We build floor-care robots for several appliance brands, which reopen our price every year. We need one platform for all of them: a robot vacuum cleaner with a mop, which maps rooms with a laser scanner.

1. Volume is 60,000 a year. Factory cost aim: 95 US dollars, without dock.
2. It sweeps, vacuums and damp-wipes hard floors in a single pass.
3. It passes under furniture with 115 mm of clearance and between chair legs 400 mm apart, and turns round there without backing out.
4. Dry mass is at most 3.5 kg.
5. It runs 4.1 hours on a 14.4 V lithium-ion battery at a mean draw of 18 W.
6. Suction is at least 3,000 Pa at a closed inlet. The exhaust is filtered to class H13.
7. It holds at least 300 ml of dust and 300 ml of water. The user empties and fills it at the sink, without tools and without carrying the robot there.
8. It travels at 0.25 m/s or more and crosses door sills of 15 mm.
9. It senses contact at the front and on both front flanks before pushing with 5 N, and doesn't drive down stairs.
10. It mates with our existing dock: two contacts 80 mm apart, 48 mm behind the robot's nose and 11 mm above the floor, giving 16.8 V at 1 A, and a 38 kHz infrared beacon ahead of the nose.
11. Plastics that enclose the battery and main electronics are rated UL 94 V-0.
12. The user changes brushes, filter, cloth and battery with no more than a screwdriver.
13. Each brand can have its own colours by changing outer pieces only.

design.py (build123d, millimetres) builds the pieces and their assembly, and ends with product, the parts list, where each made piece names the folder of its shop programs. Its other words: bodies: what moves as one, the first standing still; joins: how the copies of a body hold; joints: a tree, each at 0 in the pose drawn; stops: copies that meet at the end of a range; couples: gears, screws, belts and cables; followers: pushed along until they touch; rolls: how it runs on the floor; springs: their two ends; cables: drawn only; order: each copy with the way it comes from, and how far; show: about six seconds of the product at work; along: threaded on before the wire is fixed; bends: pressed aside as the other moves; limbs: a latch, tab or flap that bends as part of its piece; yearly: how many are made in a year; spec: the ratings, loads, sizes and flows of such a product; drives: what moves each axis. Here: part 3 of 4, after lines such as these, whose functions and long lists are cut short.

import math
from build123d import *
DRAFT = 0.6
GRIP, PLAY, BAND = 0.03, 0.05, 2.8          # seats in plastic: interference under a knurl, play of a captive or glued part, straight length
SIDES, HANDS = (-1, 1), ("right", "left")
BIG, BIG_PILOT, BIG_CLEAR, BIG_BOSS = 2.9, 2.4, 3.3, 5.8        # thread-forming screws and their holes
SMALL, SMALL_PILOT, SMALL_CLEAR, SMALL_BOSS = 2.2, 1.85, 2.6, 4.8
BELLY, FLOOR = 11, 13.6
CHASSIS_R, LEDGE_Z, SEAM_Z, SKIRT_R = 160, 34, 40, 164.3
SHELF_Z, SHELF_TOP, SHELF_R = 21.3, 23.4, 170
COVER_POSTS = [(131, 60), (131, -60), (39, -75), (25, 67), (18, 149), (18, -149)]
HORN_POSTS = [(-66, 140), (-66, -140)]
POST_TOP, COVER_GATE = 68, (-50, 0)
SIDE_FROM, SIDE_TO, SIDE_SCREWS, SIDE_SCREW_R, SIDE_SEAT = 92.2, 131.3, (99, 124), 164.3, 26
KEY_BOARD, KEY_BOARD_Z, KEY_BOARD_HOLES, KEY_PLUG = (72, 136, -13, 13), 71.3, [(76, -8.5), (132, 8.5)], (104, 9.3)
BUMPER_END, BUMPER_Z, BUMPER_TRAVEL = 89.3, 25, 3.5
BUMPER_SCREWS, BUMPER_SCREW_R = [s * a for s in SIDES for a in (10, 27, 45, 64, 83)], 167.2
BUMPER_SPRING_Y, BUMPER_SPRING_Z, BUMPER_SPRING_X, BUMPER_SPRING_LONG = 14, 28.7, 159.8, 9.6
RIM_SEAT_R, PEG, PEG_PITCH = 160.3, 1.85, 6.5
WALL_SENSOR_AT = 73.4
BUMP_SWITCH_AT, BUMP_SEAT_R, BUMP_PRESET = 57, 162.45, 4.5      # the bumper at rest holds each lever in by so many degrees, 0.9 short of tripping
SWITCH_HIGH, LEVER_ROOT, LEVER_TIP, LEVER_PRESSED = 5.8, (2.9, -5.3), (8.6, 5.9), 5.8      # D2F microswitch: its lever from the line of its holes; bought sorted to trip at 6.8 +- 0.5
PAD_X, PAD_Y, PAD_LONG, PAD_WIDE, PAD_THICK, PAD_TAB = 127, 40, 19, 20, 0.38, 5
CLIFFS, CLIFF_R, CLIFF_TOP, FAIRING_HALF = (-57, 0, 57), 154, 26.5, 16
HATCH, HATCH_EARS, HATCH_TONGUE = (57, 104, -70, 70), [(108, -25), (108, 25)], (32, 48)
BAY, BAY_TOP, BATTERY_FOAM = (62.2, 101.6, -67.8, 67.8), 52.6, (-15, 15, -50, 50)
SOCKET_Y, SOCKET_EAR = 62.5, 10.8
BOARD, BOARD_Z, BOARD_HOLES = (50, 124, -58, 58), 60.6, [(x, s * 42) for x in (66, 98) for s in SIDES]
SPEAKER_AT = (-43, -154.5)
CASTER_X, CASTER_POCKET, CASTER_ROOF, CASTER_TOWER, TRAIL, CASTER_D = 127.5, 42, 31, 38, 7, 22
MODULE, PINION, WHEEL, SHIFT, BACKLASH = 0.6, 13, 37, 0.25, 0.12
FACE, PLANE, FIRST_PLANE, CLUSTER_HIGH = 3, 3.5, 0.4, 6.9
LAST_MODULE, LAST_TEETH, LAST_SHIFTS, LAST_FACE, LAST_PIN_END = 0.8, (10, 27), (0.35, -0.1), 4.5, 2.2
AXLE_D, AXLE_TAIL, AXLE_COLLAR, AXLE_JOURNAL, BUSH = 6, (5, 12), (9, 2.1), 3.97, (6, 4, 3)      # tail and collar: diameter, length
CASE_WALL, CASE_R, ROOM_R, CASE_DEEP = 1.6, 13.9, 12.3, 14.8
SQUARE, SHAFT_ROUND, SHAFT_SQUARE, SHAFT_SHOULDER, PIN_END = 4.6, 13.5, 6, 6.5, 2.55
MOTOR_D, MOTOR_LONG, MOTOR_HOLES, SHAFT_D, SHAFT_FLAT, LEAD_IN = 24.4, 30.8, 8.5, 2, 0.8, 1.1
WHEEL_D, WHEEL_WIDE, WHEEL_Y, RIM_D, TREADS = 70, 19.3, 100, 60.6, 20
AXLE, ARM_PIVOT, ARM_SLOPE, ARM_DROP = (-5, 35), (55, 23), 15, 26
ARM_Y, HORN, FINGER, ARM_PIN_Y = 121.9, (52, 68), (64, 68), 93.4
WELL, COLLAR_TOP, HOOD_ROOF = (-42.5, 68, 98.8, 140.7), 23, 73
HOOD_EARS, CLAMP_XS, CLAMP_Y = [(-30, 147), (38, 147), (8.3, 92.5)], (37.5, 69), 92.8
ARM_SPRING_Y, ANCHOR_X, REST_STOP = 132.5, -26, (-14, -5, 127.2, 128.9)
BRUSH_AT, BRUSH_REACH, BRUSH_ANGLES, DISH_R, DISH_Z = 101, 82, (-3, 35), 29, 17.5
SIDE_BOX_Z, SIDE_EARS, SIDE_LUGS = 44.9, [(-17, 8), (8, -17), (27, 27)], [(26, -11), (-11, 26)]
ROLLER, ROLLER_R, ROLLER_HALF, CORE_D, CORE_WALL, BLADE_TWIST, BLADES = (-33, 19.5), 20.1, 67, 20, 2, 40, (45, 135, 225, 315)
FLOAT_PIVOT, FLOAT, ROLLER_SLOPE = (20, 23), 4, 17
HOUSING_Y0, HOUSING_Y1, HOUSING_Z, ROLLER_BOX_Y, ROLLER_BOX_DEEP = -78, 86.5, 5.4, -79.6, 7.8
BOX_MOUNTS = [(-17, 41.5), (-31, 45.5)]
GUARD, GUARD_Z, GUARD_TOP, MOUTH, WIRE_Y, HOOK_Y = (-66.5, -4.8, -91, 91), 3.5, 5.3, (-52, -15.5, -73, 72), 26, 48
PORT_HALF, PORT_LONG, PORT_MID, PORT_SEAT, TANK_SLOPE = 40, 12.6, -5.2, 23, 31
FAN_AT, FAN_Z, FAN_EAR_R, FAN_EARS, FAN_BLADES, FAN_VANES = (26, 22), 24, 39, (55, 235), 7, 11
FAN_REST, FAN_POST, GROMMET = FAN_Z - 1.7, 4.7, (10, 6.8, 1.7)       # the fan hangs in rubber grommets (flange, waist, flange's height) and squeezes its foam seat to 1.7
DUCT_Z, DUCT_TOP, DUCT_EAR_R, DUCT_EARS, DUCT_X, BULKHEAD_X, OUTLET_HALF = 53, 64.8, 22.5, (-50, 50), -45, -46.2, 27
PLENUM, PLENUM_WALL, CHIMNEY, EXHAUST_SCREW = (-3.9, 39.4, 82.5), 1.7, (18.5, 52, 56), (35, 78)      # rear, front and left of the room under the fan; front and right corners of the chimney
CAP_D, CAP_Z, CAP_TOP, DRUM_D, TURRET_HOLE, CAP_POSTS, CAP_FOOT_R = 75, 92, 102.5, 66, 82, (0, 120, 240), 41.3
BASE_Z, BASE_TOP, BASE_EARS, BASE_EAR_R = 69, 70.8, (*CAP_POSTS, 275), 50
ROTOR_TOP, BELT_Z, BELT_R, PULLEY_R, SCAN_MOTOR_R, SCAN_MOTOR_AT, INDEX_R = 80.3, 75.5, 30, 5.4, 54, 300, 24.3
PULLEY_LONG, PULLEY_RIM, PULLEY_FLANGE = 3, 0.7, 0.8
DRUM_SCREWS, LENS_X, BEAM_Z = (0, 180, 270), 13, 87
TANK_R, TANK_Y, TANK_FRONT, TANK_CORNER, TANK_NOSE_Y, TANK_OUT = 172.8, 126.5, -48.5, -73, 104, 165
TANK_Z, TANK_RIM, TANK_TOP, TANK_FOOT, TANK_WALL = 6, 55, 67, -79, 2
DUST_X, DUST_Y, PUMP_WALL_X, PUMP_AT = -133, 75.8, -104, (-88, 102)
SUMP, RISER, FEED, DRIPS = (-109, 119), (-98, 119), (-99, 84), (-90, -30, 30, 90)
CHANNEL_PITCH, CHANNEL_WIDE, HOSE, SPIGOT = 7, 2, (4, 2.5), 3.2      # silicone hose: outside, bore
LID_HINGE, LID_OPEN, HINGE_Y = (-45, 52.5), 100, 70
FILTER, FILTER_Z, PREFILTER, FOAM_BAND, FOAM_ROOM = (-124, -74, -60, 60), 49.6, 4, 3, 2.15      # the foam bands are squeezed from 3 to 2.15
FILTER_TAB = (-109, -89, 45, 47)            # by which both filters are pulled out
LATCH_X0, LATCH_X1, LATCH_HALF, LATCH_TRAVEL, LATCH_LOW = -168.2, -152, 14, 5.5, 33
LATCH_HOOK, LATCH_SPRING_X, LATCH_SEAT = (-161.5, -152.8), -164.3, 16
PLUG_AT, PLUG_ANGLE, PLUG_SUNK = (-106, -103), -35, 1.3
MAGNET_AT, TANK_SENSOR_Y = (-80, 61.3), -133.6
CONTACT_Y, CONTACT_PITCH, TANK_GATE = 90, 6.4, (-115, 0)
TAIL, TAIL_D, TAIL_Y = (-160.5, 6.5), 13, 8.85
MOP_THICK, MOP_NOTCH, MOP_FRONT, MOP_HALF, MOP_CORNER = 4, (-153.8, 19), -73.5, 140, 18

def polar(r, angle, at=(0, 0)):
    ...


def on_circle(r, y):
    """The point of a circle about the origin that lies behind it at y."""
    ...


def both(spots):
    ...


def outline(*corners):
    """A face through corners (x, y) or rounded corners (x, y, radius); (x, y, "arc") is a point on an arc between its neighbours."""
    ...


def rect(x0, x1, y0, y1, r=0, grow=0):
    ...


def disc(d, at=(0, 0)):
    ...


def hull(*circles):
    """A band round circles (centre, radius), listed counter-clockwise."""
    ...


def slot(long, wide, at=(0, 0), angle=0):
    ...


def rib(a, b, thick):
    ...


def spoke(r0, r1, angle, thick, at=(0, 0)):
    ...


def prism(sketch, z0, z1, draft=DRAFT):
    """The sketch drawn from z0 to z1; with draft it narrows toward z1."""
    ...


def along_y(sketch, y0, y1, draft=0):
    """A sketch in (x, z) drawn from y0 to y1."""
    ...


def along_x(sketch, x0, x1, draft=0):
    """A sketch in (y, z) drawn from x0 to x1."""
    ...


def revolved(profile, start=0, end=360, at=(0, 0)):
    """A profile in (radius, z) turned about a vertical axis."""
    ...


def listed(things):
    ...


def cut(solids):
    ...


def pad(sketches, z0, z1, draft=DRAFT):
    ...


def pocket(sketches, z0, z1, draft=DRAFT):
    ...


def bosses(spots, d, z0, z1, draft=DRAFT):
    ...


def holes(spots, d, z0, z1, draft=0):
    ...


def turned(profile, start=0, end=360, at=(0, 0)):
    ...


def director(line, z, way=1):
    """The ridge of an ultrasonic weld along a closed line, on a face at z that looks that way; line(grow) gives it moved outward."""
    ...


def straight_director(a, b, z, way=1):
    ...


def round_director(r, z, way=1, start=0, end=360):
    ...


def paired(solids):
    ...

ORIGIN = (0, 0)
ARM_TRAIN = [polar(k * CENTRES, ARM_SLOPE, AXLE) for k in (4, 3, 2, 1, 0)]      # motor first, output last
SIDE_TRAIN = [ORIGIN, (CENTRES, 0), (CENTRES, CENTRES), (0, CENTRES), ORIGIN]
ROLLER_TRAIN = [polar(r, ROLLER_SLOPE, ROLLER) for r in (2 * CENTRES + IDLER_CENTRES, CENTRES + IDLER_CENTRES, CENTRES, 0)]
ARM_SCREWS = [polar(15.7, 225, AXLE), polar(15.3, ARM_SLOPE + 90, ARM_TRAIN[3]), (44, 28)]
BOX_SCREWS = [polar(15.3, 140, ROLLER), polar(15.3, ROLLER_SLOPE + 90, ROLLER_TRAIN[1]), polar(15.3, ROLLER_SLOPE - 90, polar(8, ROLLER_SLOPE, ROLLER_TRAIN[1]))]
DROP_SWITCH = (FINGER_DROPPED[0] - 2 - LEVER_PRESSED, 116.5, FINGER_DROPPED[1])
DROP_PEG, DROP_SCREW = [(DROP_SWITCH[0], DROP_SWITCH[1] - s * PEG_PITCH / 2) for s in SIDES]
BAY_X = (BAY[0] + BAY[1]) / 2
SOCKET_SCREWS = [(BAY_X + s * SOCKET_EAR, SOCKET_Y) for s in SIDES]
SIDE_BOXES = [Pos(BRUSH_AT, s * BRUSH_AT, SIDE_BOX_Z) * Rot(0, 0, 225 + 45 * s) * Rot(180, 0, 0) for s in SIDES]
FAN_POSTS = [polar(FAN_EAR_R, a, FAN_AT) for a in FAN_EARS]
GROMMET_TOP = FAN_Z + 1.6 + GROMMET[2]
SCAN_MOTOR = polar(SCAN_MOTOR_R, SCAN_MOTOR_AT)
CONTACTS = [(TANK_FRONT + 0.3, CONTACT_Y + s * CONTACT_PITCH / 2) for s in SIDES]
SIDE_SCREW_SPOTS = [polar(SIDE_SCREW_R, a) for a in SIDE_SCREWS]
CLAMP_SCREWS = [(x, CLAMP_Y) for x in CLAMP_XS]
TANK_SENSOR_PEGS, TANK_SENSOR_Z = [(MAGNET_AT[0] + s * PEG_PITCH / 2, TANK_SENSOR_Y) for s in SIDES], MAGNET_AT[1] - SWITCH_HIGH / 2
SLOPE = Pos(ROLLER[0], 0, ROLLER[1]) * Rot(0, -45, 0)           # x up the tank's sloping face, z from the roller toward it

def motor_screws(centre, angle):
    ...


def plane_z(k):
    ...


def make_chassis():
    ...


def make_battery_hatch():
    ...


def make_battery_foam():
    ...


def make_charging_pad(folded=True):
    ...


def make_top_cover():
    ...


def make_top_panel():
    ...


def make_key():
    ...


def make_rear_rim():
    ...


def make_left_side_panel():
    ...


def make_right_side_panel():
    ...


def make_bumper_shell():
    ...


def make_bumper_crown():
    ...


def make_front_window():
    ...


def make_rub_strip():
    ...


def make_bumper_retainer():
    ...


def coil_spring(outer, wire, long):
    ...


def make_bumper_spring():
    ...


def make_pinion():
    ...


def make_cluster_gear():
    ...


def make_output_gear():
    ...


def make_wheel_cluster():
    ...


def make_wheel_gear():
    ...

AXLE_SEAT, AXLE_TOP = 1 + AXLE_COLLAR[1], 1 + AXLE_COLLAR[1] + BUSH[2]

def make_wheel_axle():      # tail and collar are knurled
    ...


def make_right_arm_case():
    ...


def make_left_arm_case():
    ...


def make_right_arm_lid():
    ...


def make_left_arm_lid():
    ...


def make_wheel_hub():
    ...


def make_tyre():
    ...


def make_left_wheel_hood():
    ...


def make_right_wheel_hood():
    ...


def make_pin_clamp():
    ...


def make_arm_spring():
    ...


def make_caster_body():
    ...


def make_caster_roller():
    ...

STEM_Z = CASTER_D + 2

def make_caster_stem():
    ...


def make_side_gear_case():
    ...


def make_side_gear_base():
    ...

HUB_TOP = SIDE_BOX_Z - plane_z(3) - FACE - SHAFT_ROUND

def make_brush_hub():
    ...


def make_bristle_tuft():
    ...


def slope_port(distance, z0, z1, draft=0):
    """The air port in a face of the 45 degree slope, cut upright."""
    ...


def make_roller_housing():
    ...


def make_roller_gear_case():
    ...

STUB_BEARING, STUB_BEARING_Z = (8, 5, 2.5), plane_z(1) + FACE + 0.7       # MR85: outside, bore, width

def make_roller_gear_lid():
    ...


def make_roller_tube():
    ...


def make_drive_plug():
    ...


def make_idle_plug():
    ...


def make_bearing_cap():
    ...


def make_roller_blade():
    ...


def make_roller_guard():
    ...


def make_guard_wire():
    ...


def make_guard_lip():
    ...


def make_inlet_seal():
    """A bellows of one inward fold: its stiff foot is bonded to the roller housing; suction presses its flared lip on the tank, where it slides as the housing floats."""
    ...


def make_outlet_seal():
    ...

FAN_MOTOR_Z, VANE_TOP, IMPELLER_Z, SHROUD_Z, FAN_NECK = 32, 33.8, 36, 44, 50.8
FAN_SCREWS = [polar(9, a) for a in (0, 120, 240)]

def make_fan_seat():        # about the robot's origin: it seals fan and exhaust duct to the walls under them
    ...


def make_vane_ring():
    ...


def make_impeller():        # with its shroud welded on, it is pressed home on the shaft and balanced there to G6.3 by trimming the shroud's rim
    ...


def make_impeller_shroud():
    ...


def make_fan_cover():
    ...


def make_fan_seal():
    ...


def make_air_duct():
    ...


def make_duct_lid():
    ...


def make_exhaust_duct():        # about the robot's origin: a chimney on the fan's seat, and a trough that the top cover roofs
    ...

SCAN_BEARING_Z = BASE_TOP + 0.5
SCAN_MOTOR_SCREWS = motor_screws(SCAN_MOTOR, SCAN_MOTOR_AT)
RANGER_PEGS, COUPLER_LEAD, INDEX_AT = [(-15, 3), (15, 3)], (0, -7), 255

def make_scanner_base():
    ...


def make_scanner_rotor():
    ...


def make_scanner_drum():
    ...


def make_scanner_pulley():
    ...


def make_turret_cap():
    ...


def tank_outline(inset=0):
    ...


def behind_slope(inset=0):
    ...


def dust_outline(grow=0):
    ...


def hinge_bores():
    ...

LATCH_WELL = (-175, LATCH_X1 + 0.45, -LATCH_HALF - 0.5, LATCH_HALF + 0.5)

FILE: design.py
def make_tank_body():
    w, rim, floor, well = TANK_WALL, TANK_RIM, TANK_Z + TANK_WALL, LATCH_WELL
    room = prism(tank_outline(w), rim + 0.01, floor) & behind_slope(w)
    dividers = [prism(dust_outline(3.7), floor - 1, rim), prism(rect(*well, 2, grow=2.5), floor - 1, rim), prism(rect(PUMP_WALL_X - 2.5, PUMP_WALL_X, DUST_Y + 1, 130), floor - 1, rim),
                prism(rect(-175, TAIL[0] + 9.6, -17.5, 17.5, 2), floor - 1, 16)]
    with BuildPart() as p:
        add(prism(tank_outline(), rim, TANK_Z) & behind_slope())
        cut(room.cut(*dividers).solids() + [room & prism(dust_outline(), rim + 1, floor - 1), room & prism(rect(*well, 1), rim + 0.01, LATCH_SEAT)])
        pocket(rect(TAIL[0] - 7.4, TAIL[0] + 7.4, -15.3, 15.3, 1), TANK_Z - 1, 14)      # room of the tail wheels
        pad([rect(TAIL[0] - 8, TAIL[0] + 8, s * 13 - 0.8, s * 13 + 0.8) for s in SIDES], 15, TAIL[1] + 1.55)
        # the latch: peg of its spring, ribs that guide its cheeks, and the window whose sill stops it
        pad([rect(LATCH_SPRING_X - 2.8, LATCH_SPRING_X + 2.8, -0.6, 0.6), rect(LATCH_SPRING_X - 0.6, LATCH_SPRING_X + 0.6, -2.8, 2.8)], LATCH_SEAT - 1, LATCH_SEAT + 2.5)
        pad([rect(-171, LATCH_X0 + 0.05, s * (LATCH_HALF - 1.6), s * (LATCH_HALF + 1.5)) for s in SIDES], LATCH_SEAT - 1, rim)
        pocket(rect(-180, LATCH_X0, -LATCH_HALF + 1.3, LATCH_HALF - 1.3), rim + 1, LATCH_LOW - LATCH_TRAVEL)
        cut(slope_port(TANK_SLOPE, 20, 50) & behind_slope(-1) - behind_slope(w + 0.5))
        # cradle of the pump; water leaves by the sump, rises to the pump and goes down again to the sole
        bosses(PUMP_AT, 15.8, floor - 1, floor + 3)
        holes(PUMP_AT, 13.2, floor + 4, floor)
        add([revolved([(0, floor - 1), (SPIGOT / 2 + 0.1, floor - 1), (SPIGOT / 2, floor + 5), (HOSE[1] / 2 - 0.1, floor + 7), (0, floor + 7)], at=at) for at in (RISER, FEED)])
        holes([SUMP, RISER, FEED], 1.5, TANK_Z - 0.1, floor + 7.1, DRAFT)
        add(paired(along_y(outline((TANK_FRONT - 1, LID_HINGE[1] - 2.5), (LID_HINGE[0], LID_HINGE[1] - 2.5), (LID_HINGE[0] + 2.5, LID_HINGE[1], "arc"), (LID_HINGE[0], rim), (TANK_FRONT - 1, rim)), HINGE_Y, HINGE_Y + 5)))
        cut(hinge_bores())
    return p.part


def magnet_bore():
    return along_y(disc(6 + 2 * PLAY, MAGNET_AT), -TANK_Y + 2.1, -TANK_Y - 20)

def make_tank_deck():
    w, rim, top = TANK_WALL, TANK_RIM, TANK_TOP
    room = prism(tank_outline(w), rim - 0.01, top - w)
    dividers = [*[prism(wall, top, rim - 1) for wall in (dust_outline(3.6), rect(PUMP_WALL_X - 2.1, PUMP_WALL_X - 0.3, DUST_Y + 1, 130), rect(*LATCH_WELL, 2, grow=2.2))],
                prism(rect(LATCH_X1 + 1.5, DUST_X, -14, 14), top, top - 9)]
    with BuildPart() as p:
        pad(tank_outline(), rim, top)
        pad([rect(-109, TANK_CORNER - 2, s * (TANK_Y - 1), s * (TANK_Y + 3)) for s in SIDES], rim, rim + 2, 0)      # rails
        cut([*room.cut(*dividers).solids(), room & prism(rect(*LATCH_WELL, 1), rim - 0.01, top)])
        pocket(dust_outline(1.95), top + 0.01, rim - 0.01)
        pocket(rect(LATCH_X1 + 4.6, DUST_X, -12, 12, 2), top + 0.01, top - 7)       # finger room at the lid's tab
        pocket([rect(TANK_FRONT - 4, TANK_FRONT + 1, y - 2.1, y + 2.1) for _, y in CONTACTS], rim - 1, rim + 6)
        # tongues that locate it in the body for welding
        for gap, thick, low in ((-1, 1.4, rim), (0.15, 1.1, rim - 1.5)):
            pad([spoke(TANK_R - 5 - thick, TANK_R - w - gap, a, thick) for a in (142, 160, 200, 218)] + [rib((-90, s * (TANK_Y - 5 - thick)), (-90, s * (TANK_Y - w - gap)), thick) for s in SIDES]
                + [rib((TANK_FRONT - 5 - thick, s * 99), (TANK_FRONT - w - gap, s * 99), thick) for s in SIDES], top - 1 if gap < 0 else rim + 1, low)
        pocket(rect(LATCH_HOOK[0] - 0.2, LATCH_HOOK[1] + 0.2, -11.1, 11.1), top - 3, top + 1, 0)
        pad(slot(52, 21.4, PLUG_AT, PLUG_ANGLE), top - 1, top - PLUG_SUNK - 1.4, 0)
        pocket(slot(48.6, 18.6, PLUG_AT, PLUG_ANGLE), top + 1, top - PLUG_SUNK, 0)
        pocket(slot(30, 12, PLUG_AT, PLUG_ANGLE), top + 1, top - 3, 0)
        pad(rect(MAGNET_AT[0] - 4.3, MAGNET_AT[0] + 4.3, -TANK_Y + 1, -TANK_Y + 3.4), top - 1, rim + 2)
        cut(magnet_bore())
        # weld ridges on the outer wall and on every wall that parts water from dust, pump and latch
        within = prism(tank_outline(1), rim - 1, rim + 1, 0)
        add(director(lambda grow: tank_outline(1 - grow), rim, -1).cut(prism(dust_outline(2.5), rim - 1, rim + 1, 0), prism(rect(*LATCH_WELL, grow=1), rim - 1, rim + 1, 0)).solids())
        add([ridge & within for ridge in (director(lambda grow: dust_outline(2.5 + grow), rim, -1), director(lambda grow: rect(*LATCH_WELL, 2 + grow, 1 + grow), rim, -1),
                                          straight_director((PUMP_WALL_X - 1.25, DUST_Y + 2.3), (PUMP_WALL_X - 1.25, 130), rim, -1))])
    return p.part


def make_fill_plug():
    with BuildPart() as p:
        pad(slot(44, 18), 0, 1.2, 0)
        pad(slot(30.6, 12.6), 0, -2.9, 0)
        pad(slot(31.2, 13.2), -1.6, -3.5, 20)       # bead under the deck
        pocket(slot(26.6, 8.6), -4, 0, 0)
        holes(ORIGIN, 0.8, -1, 2)                   # lets air in as the pump draws
    return p.part


def sole_outline(grow=0, notch=None):
    r, y = TANK_R - 0.6 + grow, MOP_HALF + grow
    half = [(MOP_FRONT + grow, y, MOP_CORNER), on_circle(r, y), *([(*polar(r, 150), "arc"), on_circle(r, notch[1] + 3), (notch[0], notch[1] - 2, 3)] if notch else [])]
    return outline(*half, *([] if notch else [(-r, 0, "arc")]), *[(c[0], -c[1], *c[2:]) for c in half[::-1]])


def channel_outline(grow):
    """The water's way in the sole: to the middle, and from there by two forks to the drip holes, so that all four ways are equally long"""
    (feed, fork, drip), (near, far) = (FEED[0] + k * CHANNEL_PITCH for k in range(3)), DRIPS[2:]
    g, mid = grow, (near + far) / 2
    half = [(fork + g, mid - g), (drip - g, mid - g), (drip - g, near - g), (drip + g, near - g), (drip + g, far + g), (drip - g, far + g), (drip - g, mid + g), (fork - g, mid + g)]
    return outline(*[(x, -y) for x, y in half[::-1]], *half, (fork - g, g), (feed + g, g), (feed + g, FEED[1] + g), (feed - g, FEED[1] + g), (feed - g, -g), (fork - g, -g))


DRIP_X = FEED[0] + 2 * CHANNEL_PITCH


def make_tank_sole():
    z, top, high = MOP_THICK, TANK_Z, SHELF_Z - 0.8
    lip = outline((MOP_FRONT - 1.5, z), (MOP_FRONT, z), (MOP_FRONT + 3.6, z + 9), (MOP_FRONT + 1.8, z + 9), (MOP_FRONT - 1.5, top - 0.5))
    with BuildPart() as p:
        pad(sole_outline(), z, top, 0)
        add(along_y(lip, -150, 150) & prism(rect(-90, -60, MOP_CORNER - MOP_HALF + 1, MOP_HALF - MOP_CORNER - 1), z, 20))
        # ribbed wings under the side panels
        pad([rect(-111, TANK_FOOT + 1, s * (TANK_Y - 0.3), s * (TANK_Y + 1.4)) for s in SIDES], top - 1, high)
        pad([rect(x - 0.7, x + 0.7, s * (TANK_Y + 0.5), s * min(-on_circle(TANK_R - 2, x)[0] - 0.6, MOP_HALF - 2)) for s in SIDES for x in (-106, -99, -92, -85)], top - 1, high - 2)
        # cradles of the tail wheels' pin, water channels and drip holes
        pad([rect(TAIL[0] - 3.4, TAIL[0] + 3.4, s * 13 - 1.5, s * 13 + 1.5) for s in SIDES], top - 1, TAIL[1] + 1.5, 0)
        cut(along_y(outline((TAIL[0] - 1.1, 10), (TAIL[0] - 1.1, TAIL[1]), (TAIL[0], TAIL[1] - 1.1, "arc"), (TAIL[0] + 1.1, TAIL[1]), (TAIL[0] + 1.1, 10)), -15.1, 15.1))
        pocket([rect(TAIL[0] - 7, TAIL[0] + 7, s * 6.2, s * 11.5) for s in SIDES], z - 1, top + 3, 0)
        pocket([channel_outline(CHANNEL_WIDE / 2), hull((SUMP, CHANNEL_WIDE / 2), (RISER, CHANNEL_WIDE / 2))], top + 1, top - 0.8, 0)
        holes([(DRIP_X, y) for y in DRIPS], 1.2, z - 1, top)
        # weld ridges round both channels and along the rim
        add([director(lambda grow: channel_outline(CHANNEL_WIDE + 0.2 + grow), top), director(lambda grow: hull(*[(at, CHANNEL_WIDE + 0.2 + grow) for at in (SUMP, RISER)]), top),
             round_director(TANK_R - 5, top, 1, 138, 172), round_director(TANK_R - 5, top, 1, 188, 224), straight_director((-110, 4 - TANK_Y), (TANK_FOOT - 4, 4 - TANK_Y), top)])
        holes(TANK_GATE, 9, top + 0.5, top - 0.6, 45)       # room for the mark of the body's gate
    return p.part


def make_mop_cloth():       # drawn as it lies on the floor, its pile pressed down by 1
    z, x = MOP_THICK, MOP_FRONT
    with BuildPart() as p:
        pad(sole_outline(0.8, MOP_NOTCH), 0, z, 0)
        fillet(p.edges().group_by(Axis.Z)[0], 1.8)
        add(along_y(outline((x - 4, 0), (x + 0.6, 0, 3), (x + 5.2, z + 8.4, 0.7), (x + 3.6, z + 9), (x, z), (x - 4, z)), MOP_CORNER - MOP_HALF + 1, MOP_HALF - MOP_CORNER - 1))
        cut(paired(along_x(outline((TANK_Y - 14, 0), (MOP_HALF + 2, 0), (MOP_HALF + 2, 2.2)), -150, -60)))        # the wings run thin
    return p.part


def make_tail_wheel():
    with BuildPart() as p:
        turned([(1.1, -2.3), (TAIL_D / 2 - 0.3, -2.3), (TAIL_D / 2, 0, "arc"), (TAIL_D / 2 - 0.3, 2.3), (4.6, 2.3), (4.4, -0.3), (2.6, -0.3), (2.4, 2.3), (1.1, 2.3)])
    return p.part


def lid_outline(inset=0, r=1):
    x, y = DUST_X - 1.4 + inset, DUST_Y + 1.4 - inset
    return outline((TANK_FRONT - inset, -y, r), (TANK_FRONT - inset, y, r), (x, y, 11.4 - inset), (x, -y, 11.4 - inset))


def mouth_corners(grow):
    """The mouth of the dust room."""
    front, y = TANK_FRONT - TANK_WALL + grow, DUST_Y + grow
    return [(front, -y, 1), (front, y, 1), (DUST_X - grow, y, 10 + grow), (DUST_X - grow, -y, 10 + grow)]


def filter_corners(grow):
    x0, x1, y0, y1 = FILTER
    return [(x, y, 1.5 + grow) for x, y in ((x0 - grow, y0 - grow), (x1 + grow, y0 - grow), (x1 + grow, y1 + grow), (x0 - grow, y1 + grow))]


LID_TOP, FILTER_MOUTH = TANK_TOP - 1.8, FILTER_Z - PREFILTER
LID_SEAL, FILTER_SEAL = [mouth_corners(g) for g in (FOAM_BAND - FOAM_ROOM, -FOAM_ROOM)], [filter_corners(g) for g in (FOAM_BAND, 0)]
FOAM_FILTER = [filter_corners(FOAM_ROOM + 0.6), [(x, y, 0.5) for x, y in ((FILTER_TAB[0], FILTER_TAB[2]), FILTER_TAB[1:3], (FILTER_TAB[1], FILTER_TAB[3]), (FILTER_TAB[0], FILTER_TAB[3]))]]


def lid_bores():
    return paired(along_y(disc(2.05, LID_HINGE), HINGE_Y - 7.5, 200))


def make_bin_lid():
    rim, (hx, hz) = TANK_RIM, LID_HINGE
    tail = polar(4.5, LID_OPEN - 116.4, LID_HINGE)
    lug = outline((TANK_FRONT - 1, rim + 0.2), (hx - 2.5, rim + 0.2), (hx - 2.6, hz), (*polar(2.6, 225, LID_HINGE), "arc"), (hx, hz - 2.6), polar(1.5, -85, tail), (*polar(1.5, -20, tail), "arc"), polar(1.5, 45, tail), (TANK_FRONT - 1, rim + 5.5))
    with BuildPart() as p:
        pad(lid_outline(), LID_TOP, rim)
        # lip for its seal, and the well that takes the filters from below
        add(prism(outline(*LID_SEAL[1]), rim + 0.5, rim - FOAM_BAND, 0) - prism(outline(*mouth_corners(-FOAM_ROOM - 1.2)), rim - 4, rim + 1, 0))
        pad(outline(*filter_corners(FOAM_ROOM + 1.8)), rim + 1, FILTER_MOUTH)
        pocket(lid_outline(1.8), LID_TOP + 0.01, rim + 1.8)
        pocket(outline(*filter_corners(FOAM_ROOM + 0.08)), FILTER_MOUTH - 0.01, rim + 2)
        pocket(rect(TANK_FRONT - 4, TANK_FRONT + 1, FAN_AT[1] - OUTLET_HALF, FAN_AT[1] + OUTLET_HALF), LID_TOP + 1, rim + 2.4)
        add(paired(along_y(lug, HINGE_Y - 7, HINGE_Y - 0.3)))
        cut(lid_bores())
    return p.part


def make_filter_cover():
    with BuildPart() as p:
        pad([lid_outline(), rect(DUST_X - 5.5, DUST_X + 3, -9, 9, 2)], LID_TOP, TANK_TOP, 0)
        add(prism(lid_outline(1.92), LID_TOP, LID_TOP - 1.6, 0) - prism(lid_outline(3.1), 70, 60, 0))
        add(director(lambda grow: lid_outline(0.8 - grow, 1 + grow), LID_TOP, -1) - prism(rect(TANK_FRONT - 2, TANK_FRONT + 1, FAN_AT[1] - OUTLET_HALF, FAN_AT[1] + OUTLET_HALF), 60, 70, 0))
        pad([rect(FILTER[0] + 1, FILTER[1] - 1, y - 0.65, y + 0.65) for y in (FILTER[2] + 2, -20, 20, FILTER[3] - 2)], LID_TOP + 0.5, FILTER_Z + 11)      # the filter is drawn against these
    return p.part


def foam_cut(thick, outer, inner=None):
    with BuildPart() as p:
        pad(outline(*outer), 0, thick, 0)
        if inner:
            pocket(outline(*inner), -1, thick + 1, 0)
    return p.part


def make_foam_filter():
    return foam_cut(PREFILTER, *FOAM_FILTER)


def make_filter_seal():
    return foam_cut(FOAM_BAND, *FILTER_SEAL)


def make_lid_seal():
    return foam_cut(FOAM_BAND, *LID_SEAL)


FLAP, FLAP_ROOT, FLAP_OPEN = (-8, 11.7, -PORT_HALF - 4, PORT_HALF + 4), 9, 40      # glued above its root


def make_inlet_flap():
    with BuildPart() as p:
        pad(rect(*FLAP, 2), 0, 0.5, 0)
    return p.part


def make_tank_latch():
    (hook, toe), x0, x1, y, top, low = LATCH_HOOK, LATCH_X0, LATCH_X1, LATCH_HALF, TANK_TOP - TANK_WALL, LATCH_LOW
    wedge, back = outline((hook, top - 1), (toe, top - 1), (toe - 0.1, TANK_TOP), (hook + 1.5, TANK_TOP + 5.5), (hook + 0.1, TANK_TOP + 5.5)), hook - 0.7
    with BuildPart() as p:
        # a cup between two cheeks: a thumb presses it down, and pulls the tank out by its lip
        pad(rect(x0, back + 2, -y, y), low, TANK_RIM - 1)
        pad(rect(-TANK_R + 0.8, x0 + 1, -y + 1.9, y - 1.9, 1), low, low + 5.5)
        pocket([rect(x0 - 1, back + 3, -y + 1.8, y - 1.8)], TANK_RIM, low + 5.5)
        pocket(rect(-TANK_R + 2.3, back + 3, -y + 3.3, y - 3.3), low + 6, low + 1.8)
        pad(rect(back, x1, -y, y), low, top)
        pocket(rect(back + 1.6, x1 - 1.6, -y + 1.6, y - 1.6), low - 0.01, top - 1.8)
        bosses((LATCH_SPRING_X, 0), 3.4, low + 1, low - 2.5, 5)
        add([along_y(wedge, -15, 15) & prism(rect(-170, -150, fin - 0.85, fin + 0.85), top - 1, 80) for fin in (-10, -5, 0, 5, 10)])
        pad(rect(hook, hook + 1.7, -10.5, 10.5), top - 1, TANK_TOP + 5.4)
    return p.part


LATCH_SPRING_LONG = LATCH_LOW - LATCH_SEAT
LATCH_SPRING = (7, 0.5, LATCH_SPRING_LONG)


def make_latch_spring():
    return coil_spring(*LATCH_SPRING)


# ---------------------------------------------------------------- bare boards
def bare_board(sketch, bores, thick=1.6):
    with BuildPart() as p:
        pad(sketch, 0, thick, 0)
        for spots, d in bores:
            holes(spots, d, -1, 3)
    return p.part


def make_main_board():
    return bare_board(rect(*BOARD, 3), [(BOARD_HOLES, 2.7)])


def make_key_board():
    return bare_board(rect(*KEY_BOARD, 2), [(KEY_BOARD_HOLES, 2.7)])


ENCODER_D, ENCODER_BORE, ENCODER_PLUG, TERMINALS = 24, 6.6, (-8.2, 0), [(0, -9.5), (0, 9.5)]


def make_encoder_board():
    return bare_board(disc(ENCODER_D), [(ORIGIN, ENCODER_BORE), (TERMINALS, 1.5)], 1)


# ---------------------------------------------------------------- bought parts
def screw(d, long, head, high, pointed=True):
    tip = [(0.1 * d, -long), (d / 2, -long + 0.8 * d)] if pointed else [(0.38 * d, -long), (d / 2, -long + 0.12 * d)]
    with BuildPart() as p:
        turned([(0, -long), *tip, (d / 2, 0), (head / 2, 0), (head / 2, high * 0.5), (head * 0.31, high), (0, high)])
        pocket([rect(-head / 4, head / 4, -d / 10, d / 10), rect(-d / 10, d / 10, -head / 4, head / 4)], high + 1, high * 0.4, 0)
    return p.part


def ring(outer, inner, z0, z1):
    with BuildPart() as p:
        bosses(ORIGIN, outer, z0, z1, 0)
        holes(ORIGIN, inner, z0 - 1, z1 + 1)
    return p.part


def dowel(d, long):
    with BuildPart() as p:
        turned([(0, 0), (0.4 * d, 0), (d / 2, d / 10), (d / 2, long - d / 10), (0.4 * d, long), (0, long)])
    return p.part


def knurled(shaft, d, z0, z1):
    """A straight knurl stands 0.12 proud and sinks into the plastic round it; drawn lower"""
    with BuildPart() as p:
        add(shaft)
        holes(ORIGIN, d + 1, z0, z1)
        pad(outline(*[polar(d / 2 + (0.025 if k % 2 else -0.08), 15 * k) for k in range(24)]), z0, z1, 0)
    return p.part


def motor_can(long, thread, d=MOTOR_D, spots=motor_screws(ORIGIN, 0), boss=6.4):
    with BuildPart() as p:
        turned([(1.05, 1.4), (boss / 2, 1.4), (boss / 2, 0), (d / 2, 0, 0.8), (d / 2, -long, 0.8), (3, -long), (3, -long - 1.2), (1.05, -long - 1.2)])
        bosses(TERMINALS, 1.3, -long + 1, -long - 2.2, 0)
        holes(list(spots), thread, 1, -4)
    return p.part


def motor_shaft(z0, z1, flat=PLANE - 0.05):
    with BuildPart() as p:
        bosses(ORIGIN, SHAFT_D, z0, z1, 0)
        if flat:
            pocket(rect(SHAFT_FLAT, 2, -2, 2), z1 - flat, z1 + 1, 0)
    return p.part


def make_battery_pack():
    with BuildPart() as p:
        add(along_y(rect(-18.5, 18.5, 0, 37, 9.2), -66.5, 66.5))
        cut([along_y(disc(1.6, at), -70, 70) for at in ((-18.7, 18.5), (18.7, 18.5), (0, -0.2), (0, 37.2))])
        pad(rect(-5, 5, SOCKET_Y - 2.4, SOCKET_Y + 2.4), 35, 46, 0)        # plug
    return p.part


def make_battery_socket():
    with BuildPart() as p:
        pad(rect(-7, 7, -3.9, 3.9), -7.6, 3.4, 0)
        pad(slot(2 * SOCKET_EAR + 5.2, 5.2), 0, 1.6, 0)
        pocket(rect(-5.05, 5.05, -2.45, 2.45), -8, -1, 0)
        pocket(rect(-6.4, 6.4, -3.5, 3.5), -7.61, -6, 30)       # funnel
        holes([(s * SOCKET_EAR, 0) for s in SIDES], SMALL_CLEAR, -1, 2)
    return p.part


def make_cliff_sensor():
    with BuildPart() as p:
        pad(slot(20, 6.4, angle=90), 0, -7, 0)
        pad(slot(24, 6.4, angle=90), 0, 2, 0)
        bosses([(0, -4.5), (0, 4.5)], 4, -6, -8, 25)
    return p.part


def pegged_block(wide, high):
    pad(rect(-3.2, 3.2, -wide / 2, wide / 2), 0, high, 0)
    holes([(0, s * PEG_PITCH / 2) for s in SIDES], 2, -1, min(high + 1, 7))


def make_wall_sensor():
    with BuildPart() as p:
        pegged_block(15.6, 13.6)
        pad(rect(-3.2, -1, -7.8, 7.8), 13, 24, 0)
        add([along_x(disc(2.4, (0, z)), 3, 3.7) for z in (6, 9.8)] + [prism(rect(3, 3.8, -7.8, 7.8), 2.4, 3.4, 0)])
        cut([along_x(disc(1.2, (0, z)), 3.2, 4) for z in (6, 9.8)])
    return p.part


def make_dock_receiver():
    with BuildPart() as p:
        pegged_block(14, 12)
        add([along_x(disc(4, (s * 3.6, 9)), 3, 4, 20) for s in SIDES])
    return p.part


def make_switch_body():
    with BuildPart() as p:
        pegged_block(12.8, SWITCH_HIGH)
        pad(rect(3, 3.5, -2.6, -1.4), 1.5, 4.3, 0)      # plunger, drawn pushed in
        holes(LEVER_ROOT, 1.26, 0.95, 4.85)
    return p.part


def make_switch_lever():
    (x, y), (tx, ty) = LEVER_ROOT, LEVER_TIP
    with BuildPart() as p:
        bosses(LEVER_ROOT, 1.2, 1, 4.8, 0)
        pad(outline((x + 0.55, y - 0.1), (tx, ty), (tx - 0.23, ty + 0.1), (x + 0.33, y + 0.02)), 1, 4.8, 0)
    return p.part


def make_ranger():
    with BuildPart() as p:
        pad(rect(-21, 21, -3, 16, 2), 0, 12, 0)
        add([along_y(disc(d, (s * LENS_X, BEAM_Z - ROTOR_TOP)), 15, 25) for s, d in ((-1, 7), (1, 9))])
        holes(RANGER_PEGS, 2, -1, 4)
    return p.part


def make_index_sensor():
    with BuildPart() as p:
        pad(rect(-3.2, 3.2, -2.2, 2.2), 0, 5.4, 0)
        pocket(rect(-1.4, 1.4, -3, 3), 2, 6, 0)
    return p.part


def make_scanner_belt():
    inner = [(ORIGIN, BELT_R + 0.02), (SCAN_MOTOR, PULLEY_R + 0.02)]
    with BuildPart() as p:
        pad(hull(*[(at, r + 1.2) for at, r in inner]), -0.6, 0.6, 0)
        pocket(hull(*inner), -1, 1, 0)
    return p.part


def make_hepa_filter():
    with BuildPart() as p:
        pad(rect(*FILTER, 1.5), 0, 11, 0)
        pad(rect(*FILTER_TAB, 0.5), 0, -PREFILTER - 12, 0)
        pocket([rect(FILTER[0] + 3, FILTER[1] - 3, y - 1, y + 1) for y in range(-56, 57, 4)], 12, 2, 0)
    return p.part


def make_pump():
    with BuildPart() as p:
        bosses(ORIGIN, 13, 0, 17, 0)
        pad(rect(-6.5, 6.5, -6.5, 6.5, 1), 16, 31, 0)
        bosses([(s * 3, 0) for s in SIDES], SPIGOT, 30, 36, 3)
    return p.part


def make_tank_contact():
    with BuildPart() as p:
        pad(rect(-4, 0, -2, 2), 0, 6, 0)
    return p.part


def make_spring_contact():
    with BuildPart() as p:
        pad(rect(2, 7, -2, 2), 0, 6, 0)
        cut(along_x(disc(2 + PLAY, (0, 3)), 1, 6))
    return p.part


def make_contact_plunger():     # drawn as it sits: pushed in by 1.5 of its 2.5
    with BuildPart() as p:
        add(along_x(disc(2, (0, 3)), 0, 4.5))
    return p.part


def make_tank_sensor():
    with BuildPart() as p:
        pegged_block(12.8, SWITCH_HIGH)
    return p.part


def make_magnet():
    with BuildPart() as p:
        turned([(0, 0), (2.85, 0), (3, 0.2), (3, 1.8), (2.85, 2), (0, 2)])
    return p.part


def make_grommet():
    flange, waist, high, bore = GROMMET[0] / 2, GROMMET[1] / 2, GROMMET[2], FAN_POST / 2
    with BuildPart() as p:
        turned([(bore, -high), (flange, -high, 0.6), (flange, 0), (waist, 0), (waist, 1.6), (flange, 1.6), (flange, 1.6 + high, 0.6), (bore, 1.6 + high)])
    return p.part


def make_speaker():
    with BuildPart() as p:
        turned([(6, 0), (7.5, 0), (7.5, 3), (5, 5), (0, 5), (0, 1), (6, 1)])
    return p.part


# ---------------------------------------------------------------- placing
OVER = Rot(180, 0, 0)
ARMS = [Pos(0, s * ARM_Y, 0) * Rot(-90 * s, 0, 0) for s in SIDES]
ROLLER_BOX = Pos(0, ROLLER_BOX_Y, 0) * Rot(90, 0, 0)
FAN = Pos(*FAN_AT, 0)
MOTOR_BACK = -CASE_WALL - MOTOR_LONG


def meshed(train, pairs, last):
    """The angle of each gear of a train, motor first, that puts its teeth in the gaps of the next."""
    angles = [last]
    for a, b, (za, zb) in reversed(list(zip(train, train[1:], pairs))):
        way = math.degrees(math.atan2(a[1] - b[1], a[0] - b[0]))
        angles.insert(0, way + 180 + 180 / za - (angles[0] - way) * zb / za)
    return angles


REDUCING = [(PINION, WHEEL)] * 4
ROLLER_PAIRS = [(PINION, WHEEL), (WHEEL, WHEEL), (PINION, WHEEL)]
ARM_PAIRS = [*REDUCING[:3], LAST_TEETH]
ARM_PHASES = meshed(ARM_TRAIN, ARM_PAIRS, 0)
SIDE_PHASES = [meshed(SIDE_TRAIN, REDUCING, 225 + 45 * s - a) for s, a in zip(SIDES, BRUSH_ANGLES)]
ROLLER_PHASES = meshed(ROLLER_TRAIN, ROLLER_PAIRS, 0)


def on_arms(points, z=0, angle=0):
    return [arm * Pos(x, -s * y, z) * Rot(0, 0, -s * angle) for s, arm in zip(SIDES, ARMS) for x, y in listed(points)]


def on_boxes(points, z=0):
    return [box * Pos(*at, z) for box in SIDE_BOXES for at in listed(points)]


def on_roller_box(points, z=0, angle=0):
    return [ROLLER_BOX * Pos(*at, z) * Rot(0, 0, angle) for at in listed(points)]


def on_roller(y, way=1):
    return Pos(ROLLER[0], y, ROLLER[1]) * Rot(-90 * way, 0, 0)


def upright(spots, z, frame=Pos()):
    return [frame * Pos(*at, z) for at in spots]


def on_rim(angle, r=RIM_SEAT_R):
    return Rot(0, 0, angle) * Pos(r, 0, SEAM_Z)


def copies(places, part, turn=Pos()):
    return [place * turn * part for place in places]


CLUSTERS = ([on_arms(ARM_TRAIN[k + 1], plane_z(k), ARM_PHASES[k + 1])[side] for side in (0, 1) for k in range(2)]
            + [box * Pos(*SIDE_TRAIN[k + 1], plane_z(k)) * Rot(0, 0, phases[k + 1]) for box, phases in zip(SIDE_BOXES, SIDE_PHASES) for k in range(3)]
            + [on_roller_box(ROLLER_TRAIN[k], plane_z(0), ROLLER_PHASES[k])[0] for k in (1, 2)])
WHEEL_CLUSTERS, WHEEL_GEARS = on_arms(ARM_TRAIN[3], plane_z(2), ARM_PHASES[3]), on_arms(AXLE, plane_z(3))
OUTPUTS = ([box * Pos(0, 0, plane_z(3) + FACE) * Rot(0, 0, phases[-1]) * OVER for box, phases in zip(SIDE_BOXES, SIDE_PHASES)]
           + on_roller_box(ROLLER, plane_z(1)))
PINIONS = (on_arms(ARM_TRAIN[0], 0.15, ARM_PHASES[0]) + [box * Pos(0, 0, 0.15) * Rot(0, 0, phases[0]) for box, phases in zip(SIDE_BOXES, SIDE_PHASES)]
           + on_roller_box(ROLLER_TRAIN[0], 0.15, ROLLER_PHASES[0]))
BRUSHES = [Pos(BRUSH_AT, s * BRUSH_AT, 0) * Rot(0, 0, a) for s, a in zip(SIDES, BRUSH_ANGLES)]
OUTPUT_BEARINGS = on_arms(AXLE, plane_z(3) - SHAFT_SHOULDER - 5) + on_roller_box(ROLLER, plane_z(1) - SHAFT_SHOULDER - 5)
BUMP_SWITCHES = [on_rim(-BUMP_SWITCH_AT, BUMP_SEAT_R), on_rim(BUMP_SWITCH_AT, BUMP_SEAT_R) * Pos(0, 0, SWITCH_HIGH) * OVER]
DROP_SWITCHES = [Pos(DROP_SWITCH[0], -DROP_SWITCH[1], DROP_SWITCH[2] + SWITCH_HIGH / 2) * OVER, Pos(DROP_SWITCH[0], DROP_SWITCH[1], DROP_SWITCH[2] - SWITCH_HIGH / 2)]
CASTER = Pos(CASTER_X, 0, 0)
FLAP_SEAT, ON_SHAFT = SLOPE * Pos(PORT_MID + 1, 0, TANK_SLOPE + TANK_WALL), Pos(0, 0, -CASE_WALL - 0.15)
ALONG_X, ALONG_Y = Rot(0, 90, 0), Rot(-90, 0, 0)

if __name__ == "__main__":
    big, small = screw(BIG, 9.5, 5.5, 2.4), screw(SMALL, 6.5, 4.2, 1.8)
    m3, m2, can_370 = screw(3, 5, 5.6, 2.4, False), screw(2, 4, 4, 1.6, False), motor_can(MOTOR_LONG, 3)
    assembly = Compound(children=[
        make_chassis(),  # Chassis-1
        make_battery_hatch(),  # Battery hatch-1
        *copies(upright(HATCH_EARS, BELLY + 2.6), big, OVER),  # Hatch screw
        Pos(BAY_X, 0, BELLY + 2.6) * make_battery_pack(),  # Battery pack-1
        Pos(BAY_X, 0, BAY_TOP - 3) * make_battery_foam(),  # Battery foam-1
        Pos(BAY_X, SOCKET_Y, BOARD_Z) * make_battery_socket(),  # Battery socket-1
        *copies(upright(SOCKET_SCREWS, BOARD_Z + 1.6), small),  # Socket screw
        *copies(upright(both([(PAD_X, PAD_Y)]), BELLY + 0.4 - PAD_THICK), make_charging_pad()),  # Charging pad
        *copies([Rot(0, 0, a) * Pos(CLIFF_R, 0, CLIFF_TOP) for a in CLIFFS], make_cliff_sensor()),  # Cliff sensor
        *copies([on_rim(s * WALL_SENSOR_AT) for s in SIDES], make_wall_sensor()),  # Wall sensor
        on_rim(0) * make_dock_receiver(),  # Dock receiver-1
        *copies(BUMP_SWITCHES, make_switch_body()),  # Bumper switch
        *copies(BUMP_SWITCHES, make_switch_lever(), Pos(*LEVER_ROOT) * Rot(0, 0, BUMP_PRESET) * Pos(*LEVER_ROOT).inverse()),  # Bumper switch lever
        Pos(MAGNET_AT[0], TANK_SENSOR_Y, TANK_SENSOR_Z) * Rot(0, 0, 90) * make_tank_sensor(),  # Tank sensor-1
        Pos(*SPEAKER_AT, SHELF_TOP) * make_speaker(),  # Speaker-1
        Pos(0, 0, BOARD_Z) * make_main_board(),  # Main board-1
        *copies(upright(BOARD_HOLES, BOARD_Z + 1.6), small),  # Main board screw
        make_right_side_panel(),  # Right side panel-1
        make_left_side_panel(),  # Left side panel-1
        *copies(upright(both(SIDE_SCREW_SPOTS), SIDE_SEAT - 2), big, OVER),  # Side panel screw
        make_top_cover(),  # Top cover-1
        make_rear_rim(),  # Rear rim-1
        make_top_panel(),  # Top panel-1
        make_key(),  # Key-1
        Pos(0, 0, KEY_BOARD_Z) * make_key_board(),  # Key board-1
        *copies(upright(KEY_BOARD_HOLES, KEY_BOARD_Z), small, OVER),  # Key board screw
        *copies(upright(CONTACTS, TANK_RIM), make_spring_contact()),  # Spring contact
        *copies(upright(CONTACTS, TANK_RIM), make_contact_plunger()),  # Spring contact plunger
        *copies(upright(COVER_POSTS + HORN_POSTS, POST_TOP - 2), big, OVER),  # Cover screw
        make_bumper_shell(),  # Bumper shell-1
        make_bumper_crown(),  # Bumper crown-1
        make_front_window(),  # Front window-1
        make_rub_strip(),  # Rub strip-1
        make_bumper_retainer(),  # Bumper retainer-1
        *copies(upright([polar(BUMPER_SCREW_R, a) for a in BUMPER_SCREWS], BUMPER_Z - 1.7), small, OVER),  # Bumper screw
        *copies(upright(both([(BUMPER_SPRING_X, BUMPER_SPRING_Y)]), BUMPER_SPRING_Z), make_bumper_spring(), ALONG_X),  # Bumper spring
        CASTER * make_caster_body(),  # Caster body-1
        CASTER * Pos(-TRAIL, 0, CASTER_D / 2) * ALONG_Y * make_caster_roller(),  # Caster roller-1
        CASTER * Pos(-TRAIL, -15, CASTER_D / 2) * ALONG_Y * knurled(dowel(3, 30), 3, 25.6, 29.6),  # Caster axle-1
        CASTER * Pos(0, 0, STEM_Z) * make_caster_stem(),  # Caster stem-1
        *copies(CLUSTERS, make_cluster_gear()),  # Cluster gear
        *copies(OUTPUTS, make_output_gear()),  # Output gear
        *copies(WHEEL_CLUSTERS, make_wheel_cluster()),  # Wheel cluster
        *copies(WHEEL_GEARS, make_wheel_gear()),  # Wheel gear
        *copies(WHEEL_GEARS, make_wheel_axle()),  # Wheel axle
        *copies(WHEEL_GEARS, ring(BUSH[0], BUSH[1], 0, BUSH[2]), Pos(0, 0, AXLE_SEAT + 0.2)),  # Axle bush
        *copies(WHEEL_CLUSTERS, dowel(2, 12), Pos(0, 0, -LAST_PIN_END)),  # Wheel cluster pin
        *copies(PINIONS, make_pinion(), Pos(0, 0, PLANE) * OVER),  # Pinion
        *copies(CLUSTERS, dowel(2, 12), Pos(0, 0, -PIN_END)),  # Gear pin
        *copies(OUTPUT_BEARINGS, ring(13, 8.6, 0, 5)),  # Output bearing outer ring
        *copies(OUTPUT_BEARINGS, ring(8.2, 6, 0, 5)),  # Output bearing inner ring
        on_roller_box(ROLLER, STUB_BEARING_Z)[0] * ring(STUB_BEARING[0], 6.8, 0, STUB_BEARING[2]),  # Stub bearing outer ring-1
        on_roller_box(ROLLER, STUB_BEARING_Z)[0] * ring(6.4, STUB_BEARING[1], 0, STUB_BEARING[2]),  # Stub bearing inner ring-1
        *copies(on_arms(motor_screws(ARM_TRAIN[0], ARM_SLOPE)) + on_roller_box(motor_screws(ROLLER_TRAIN[0], ROLLER_SLOPE)), m3),  # Motor screw

        *copies(on_boxes(motor_screws(ORIGIN, 0)) + upright(SCAN_MOTOR_SCREWS, BASE_TOP), m2),  # Small motor screw
        ARMS[0] * make_right_arm_case(),  # Right arm case-1
        ARMS[1] * make_left_arm_case(),  # Left arm case-1
        ARMS[0] * make_right_arm_lid(),  # Right arm lid-1
        ARMS[1] * make_left_arm_lid(),  # Left arm lid-1
        *copies(on_arms(ARM_SCREWS, CASE_DEEP + CASE_WALL), small),  # Arm lid screw
        *copies(on_arms(ARM_PIVOT, ARM_PIN_Y - ARM_Y), dowel(4, 50)),  # Arm pin
        *copies(on_arms(ARM_TRAIN[0], -CASE_WALL, ARM_SLOPE), can_370),  # Wheel motor
        *copies(PINIONS[:2], motor_shaft(-MOTOR_LONG - 5.2, 5.2), ON_SHAFT),  # Wheel motor shaft
        *copies(on_arms(ARM_TRAIN[0], MOTOR_BACK, ARM_SLOPE), make_encoder_board(), OVER),  # Encoder board
        *copies(on_arms(ARM_TRAIN[0], MOTOR_BACK - 5), ring(12, SHAFT_D + PLAY, 0, 2)),  # Encoder magnet
        *copies(on_arms(AXLE, WHEEL_Y - ARM_Y), make_wheel_hub()),  # Wheel hub
        *copies(on_arms(AXLE, WHEEL_Y - ARM_Y), make_tyre()),  # Tyre
        *copies(upright(both([(ANCHOR_X, ARM_SPRING_Y)]), HORN[1]), make_arm_spring(), ALONG_X),  # Arm spring
        make_right_wheel_hood(),  # Right wheel hood-1
        make_left_wheel_hood(),  # Left wheel hood-1
        *copies(upright(both(HOOD_EARS), COLLAR_TOP + 1.8), small),  # Hood screw
        *copies(upright(both([(ARM_PIVOT[0], CLAMP_Y)]), COLLAR_TOP), make_pin_clamp()),  # Pin clamp
        *copies(upright(both(CLAMP_SCREWS), COLLAR_TOP + 1.8), small),  # Clamp screw
        *copies(DROP_SWITCHES, make_switch_body()),  # Drop switch
        *copies(DROP_SWITCHES, make_switch_lever()),  # Drop switch lever
        *copies(upright(both([DROP_SCREW]), DROP_SWITCH[2] - SWITCH_HIGH / 2), screw(1.9, 10, 3.6, 1.58), OVER),  # Drop switch screw
        *copies(SIDE_BOXES, make_side_gear_case()),  # Side gear case
        *copies(SIDE_BOXES, make_side_gear_base()),  # Side gear base
        *copies(on_boxes(SIDE_LUGS, CASE_DEEP + CASE_WALL), small),  # Side case screw
        *copies(on_boxes(SIDE_EARS, CASE_DEEP - CASE_WALL), big, OVER),  # Side drive screw
        *copies(on_boxes(ORIGIN, -CASE_WALL), motor_can(18, 2)),  # Side motor
        *copies(PINIONS[2:4], motor_shaft(-19, 5.2), ON_SHAFT),  # Side motor shaft
        *copies(BRUSHES, make_brush_hub()),  # Brush hub
        *copies([brush * Rot(0, 0, a) for brush in BRUSHES for a in (0, 120, 240)], make_bristle_tuft()),  # Bristle tuft
        *copies(BRUSHES, small, Pos(0, 0, HUB_TOP - SHAFT_SQUARE - 1.8) * OVER),  # Brush screw
        make_roller_housing(),  # Roller housing-1
        ROLLER_BOX * make_roller_gear_case(),  # Roller gear case-1
        ROLLER_BOX * make_roller_gear_lid(),  # Roller gear lid-1
        *copies(on_roller_box(BOX_MOUNTS), small),  # Roller drive screw
        *copies(on_roller_box(BOX_SCREWS, ROLLER_BOX_DEEP + CASE_WALL), small),  # Roller lid screw
        *copies(on_roller_box(ROLLER_TRAIN[0], -CASE_WALL, ROLLER_SLOPE), can_370),  # Roller motor
        *copies(PINIONS[4:], motor_shaft(-MOTOR_LONG - 1, 5.2), ON_SHAFT),  # Roller motor shaft
        SLOPE * Pos(PORT_MID, 0, PORT_SEAT) * make_inlet_seal(),  # Inlet seal-1
        on_roller(0) * make_roller_tube(),  # Roller tube-1
        *copies([on_roller(0) * Rot(0, 0, a) for a in BLADES], make_roller_blade()),  # Roller blade
        on_roller(-ROLLER_HALF) * make_drive_plug(),  # Drive plug-1
        on_roller(ROLLER_HALF, -1) * make_idle_plug(),  # Idle plug-1
        on_roller(ROLLER_HALF - 6) * knurled(dowel(3.005, 16), 3, 0.5, 6),  # Roller pin-1
        on_roller(ROLLER_HALF + 6) * ring(5.2, 3, 0, 4),  # Roller bearing inner ring-1
        on_roller(ROLLER_HALF + 6) * ring(10, 5.6, 0, 4),  # Roller bearing outer ring-1
        on_roller(ROLLER_HALF + 6) * make_bearing_cap(),  # Bearing cap-1
        make_roller_guard(),  # Roller guard-1
        *copies(upright(both([(0, WIRE_Y)]), 0), make_guard_wire()),  # Guard wire
        Pos(MOUTH[0], 0, 0.7) * Rot(0, 0, 90) * Rot(90, 0, 0) * make_guard_lip(),  # Guard lip-1
        Pos(0, 0, FAN_REST) * make_fan_seat(),  # Fan seat-1
        FAN * make_vane_ring(),  # Vane ring-1
        FAN * Pos(0, 0, FAN_MOTOR_Z) * motor_can(14, 2, 27, FAN_SCREWS, 8),  # Fan motor-1
        FAN * Pos(0, 0, FAN_MOTOR_Z) * knurled(motor_shaft(-15, 10.5, 0), SHAFT_D, 5, 9.5),  # Fan motor shaft-1
        *copies(upright(FAN_SCREWS, VANE_TOP, FAN), m2),  # Fan motor screw
        FAN * make_impeller(),  # Impeller-1
        FAN * make_impeller_shroud(),  # Impeller shroud-1
        FAN * make_fan_cover(),  # Fan cover-1
        *copies(upright(FAN_POSTS, FAN_Z), make_grommet()),  # Fan grommet
        *copies(upright(FAN_POSTS, GROMMET_TOP), ring(8, 2.7, 0, 0.8)),  # Fan washer
        *copies(upright(FAN_POSTS, GROMMET_TOP + 0.8), small),  # Fan screw
        make_exhaust_duct(),  # Exhaust duct-1
        Pos(*EXHAUST_SCREW, FAN_Z + 1.6) * small,  # Exhaust screw-1
        FAN * Pos(0, 0, FAN_NECK) * make_fan_seal(),  # Fan seal-1
        FAN * make_air_duct(),  # Air duct-1
        FAN * make_duct_lid(),  # Duct lid-1
        *copies(upright([polar(DUCT_EAR_R, a) for a in DUCT_EARS], DUCT_Z + 1.8, FAN), small),  # Duct screw
        Pos(DUCT_X, FAN_AT[1], TANK_RIM + 5.6) * Rot(0, -90, 0) * make_outlet_seal(),  # Outlet seal-1
        make_scanner_base(),  # Scanner base-1
        *copies(upright([polar(BASE_EAR_R, a) for a in BASE_EARS], BASE_Z), big, OVER),  # Scanner screw
        Pos(0, 0, SCAN_BEARING_Z) * ring(28.8, 25, 0, 7),  # Scanner bearing inner ring-1
        Pos(0, 0, SCAN_BEARING_Z) * ring(37, 29.2, 0, 7),  # Scanner bearing outer ring-1
        ring(18, 5, BASE_TOP, 75.5),  # Coupler stator-1
        ring(18, 5, 76, ROTOR_TOP - 1.5),  # Coupler rotor-1
        Rot(0, 0, INDEX_AT) * Pos(INDEX_R, 0, BASE_TOP) * make_index_sensor(),  # Index sensor-1
        make_scanner_rotor(),  # Scanner rotor-1
        Pos(0, 0, ROTOR_TOP) * make_ranger(),  # Laser ranger-1
        make_scanner_drum(),  # Scanner drum-1
        *copies(upright([polar(INDEX_R, a) for a in DRUM_SCREWS], ROTOR_TOP - 1.5), small, OVER),  # Drum screw
        Pos(*SCAN_MOTOR, BASE_Z) * Rot(0, 0, SCAN_MOTOR_AT) * motor_can(12.3, 2),  # Scanner motor-1
        Pos(*SCAN_MOTOR, BASE_Z) * motor_shaft(-13.3, 8, PULLEY_LONG),  # Scanner motor shaft-1
        Pos(*SCAN_MOTOR, BELT_Z + PULLEY_LONG / 2) * OVER * make_scanner_pulley(),  # Scanner pulley-1
        Pos(0, 0, BELT_Z) * make_scanner_belt(),  # Scanner belt-1
        make_turret_cap(),  # Turret cap-1
        *copies(upright([polar(CAP_FOOT_R, a) for a in CAP_POSTS], BASE_Z), small, OVER),  # Turret screw
        make_tank_body(),  # Tank body-1
        make_tank_deck(),  # Tank deck-1
        Pos(MAGNET_AT[0], 0.1 - TANK_Y, MAGNET_AT[1]) * ALONG_Y * make_magnet(),  # Tank magnet-1
        make_tank_sole(),  # Tank sole-1
        make_mop_cloth(),  # Mop cloth-1
        Pos(*PLUG_AT, TANK_TOP - PLUG_SUNK) * Rot(0, 0, PLUG_ANGLE) * make_fill_plug(),  # Fill plug-1
        Pos(*PUMP_AT, TANK_Z + TANK_WALL) * make_pump(),  # Water pump-1
        *copies(upright(CONTACTS, TANK_RIM), make_tank_contact()),  # Tank contact
        FLAP_SEAT * make_inlet_flap(),  # Inlet flap-1
        make_tank_latch(),  # Tank latch-1
        Pos(LATCH_SPRING_X, 0, LATCH_SEAT) * make_latch_spring(),  # Latch spring-1
        Pos(TAIL[0], -15, TAIL[1]) * ALONG_Y * dowel(2, 30),  # Tail axle-1
        *copies([Pos(TAIL[0], s * TAIL_Y, TAIL[1]) * Rot(-90 * s, 0, 0) for s in SIDES], make_tail_wheel()),  # Tail wheel
        make_bin_lid(),  # Bin lid-1
        *copies([Pos(LID_HINGE[0], s * (HINGE_Y - 7), LID_HINGE[1]) * Rot(-90 * s, 0, 0) for s in SIDES], dowel(2, 12)),  # Lid pin
        Pos(0, 0, TANK_RIM - FOAM_BAND) * make_lid_seal(),  # Lid seal-1
        Pos(0, 0, FILTER_MOUTH) * make_foam_filter(),  # Foam filter-1
        Pos(0, 0, FILTER_Z) * make_hepa_filter(),  # HEPA filter-1
        Pos(0, 0, FILTER_Z + 2) * make_filter_seal(),  # Filter seal-1
        make_filter_cover(),  # Filter cover-1
    ])


# ---------------------------------------------------------------- product
X, Y, UP, DOWN, BACK = [1, 0, 0], [0, 1, 0], [0, 0, 1], [0, 0, -1], [-1, 0, 0]
DARK, BLACK, WHITE, TEAL, SMOKE = "#4a4a4c plastic", "#1e1e20 plastic", "#e4e4e6 plastic", "#14b4cd plastic", "#454548 plastic"
SILVER, IVORY, RUBBER = "#a9acae paint", "#ece8dc plastic", "#2c2c2e rubber"


def n(piece, *numbers):
    return [f"{piece}-{k}" for k in numbers or (1,)]


def every(piece, count, first=1):
    return n(piece, *range(first, first + count))


def ones(*pieces):
    return [f"{piece}-1" for piece in pieces]


def made(material, finish, *names, **more):
    return {name: {"folder": name.lower().replace(" ", "_"), "material": material, "finish": finish, **more} for name in names}


def bought(what, *names, **more):
    return {name: {"bought": what, **more} for name in names}


def motor(what, name, grams, d=2, pitch=0.4, spots=motor_screws(ORIGIN, 0)):
    threads = [{"male": False, "d": d, "pitch": pitch, "from": [*at, 0], "to": [*at, -4]} for at in spots]
    return {**bought(what, name, finish="zinc steel", material="steel", grams=grams - 1, threads=threads), **bought(what, name + " shaft", finish="steel", material="steel", grams=0.6)}


pieces = {
    **made("PC-ABS V0", DARK, "Chassis", "Battery hatch"),
    **made("PC-ABS V0", WHITE, "Top cover", "Right side panel", "Left side panel"),
    **made("ABS", DARK, "Bumper retainer", "Right arm case", "Left arm case", "Wheel hub"),
    **made("PA6-GF30", DARK, "Right arm lid", "Left arm lid", "Roller gear lid"),
    **made("ABS", BLACK, "Pin clamp", "Side gear case", "Roller gear case", "Vane ring", "Fan cover",
           "Air duct", "Duct lid", "Exhaust duct", "Scanner rotor"),
    **made("PC-ABS V0", BLACK, "Right wheel hood", "Left wheel hood", "Roller housing", "Scanner base"),
    **made("ABS", WHITE, "Bumper shell"),
    **made("ABS", SILVER, "Rear rim", "Bumper crown"),
    **made("PC", SILVER, "Turret cap"),
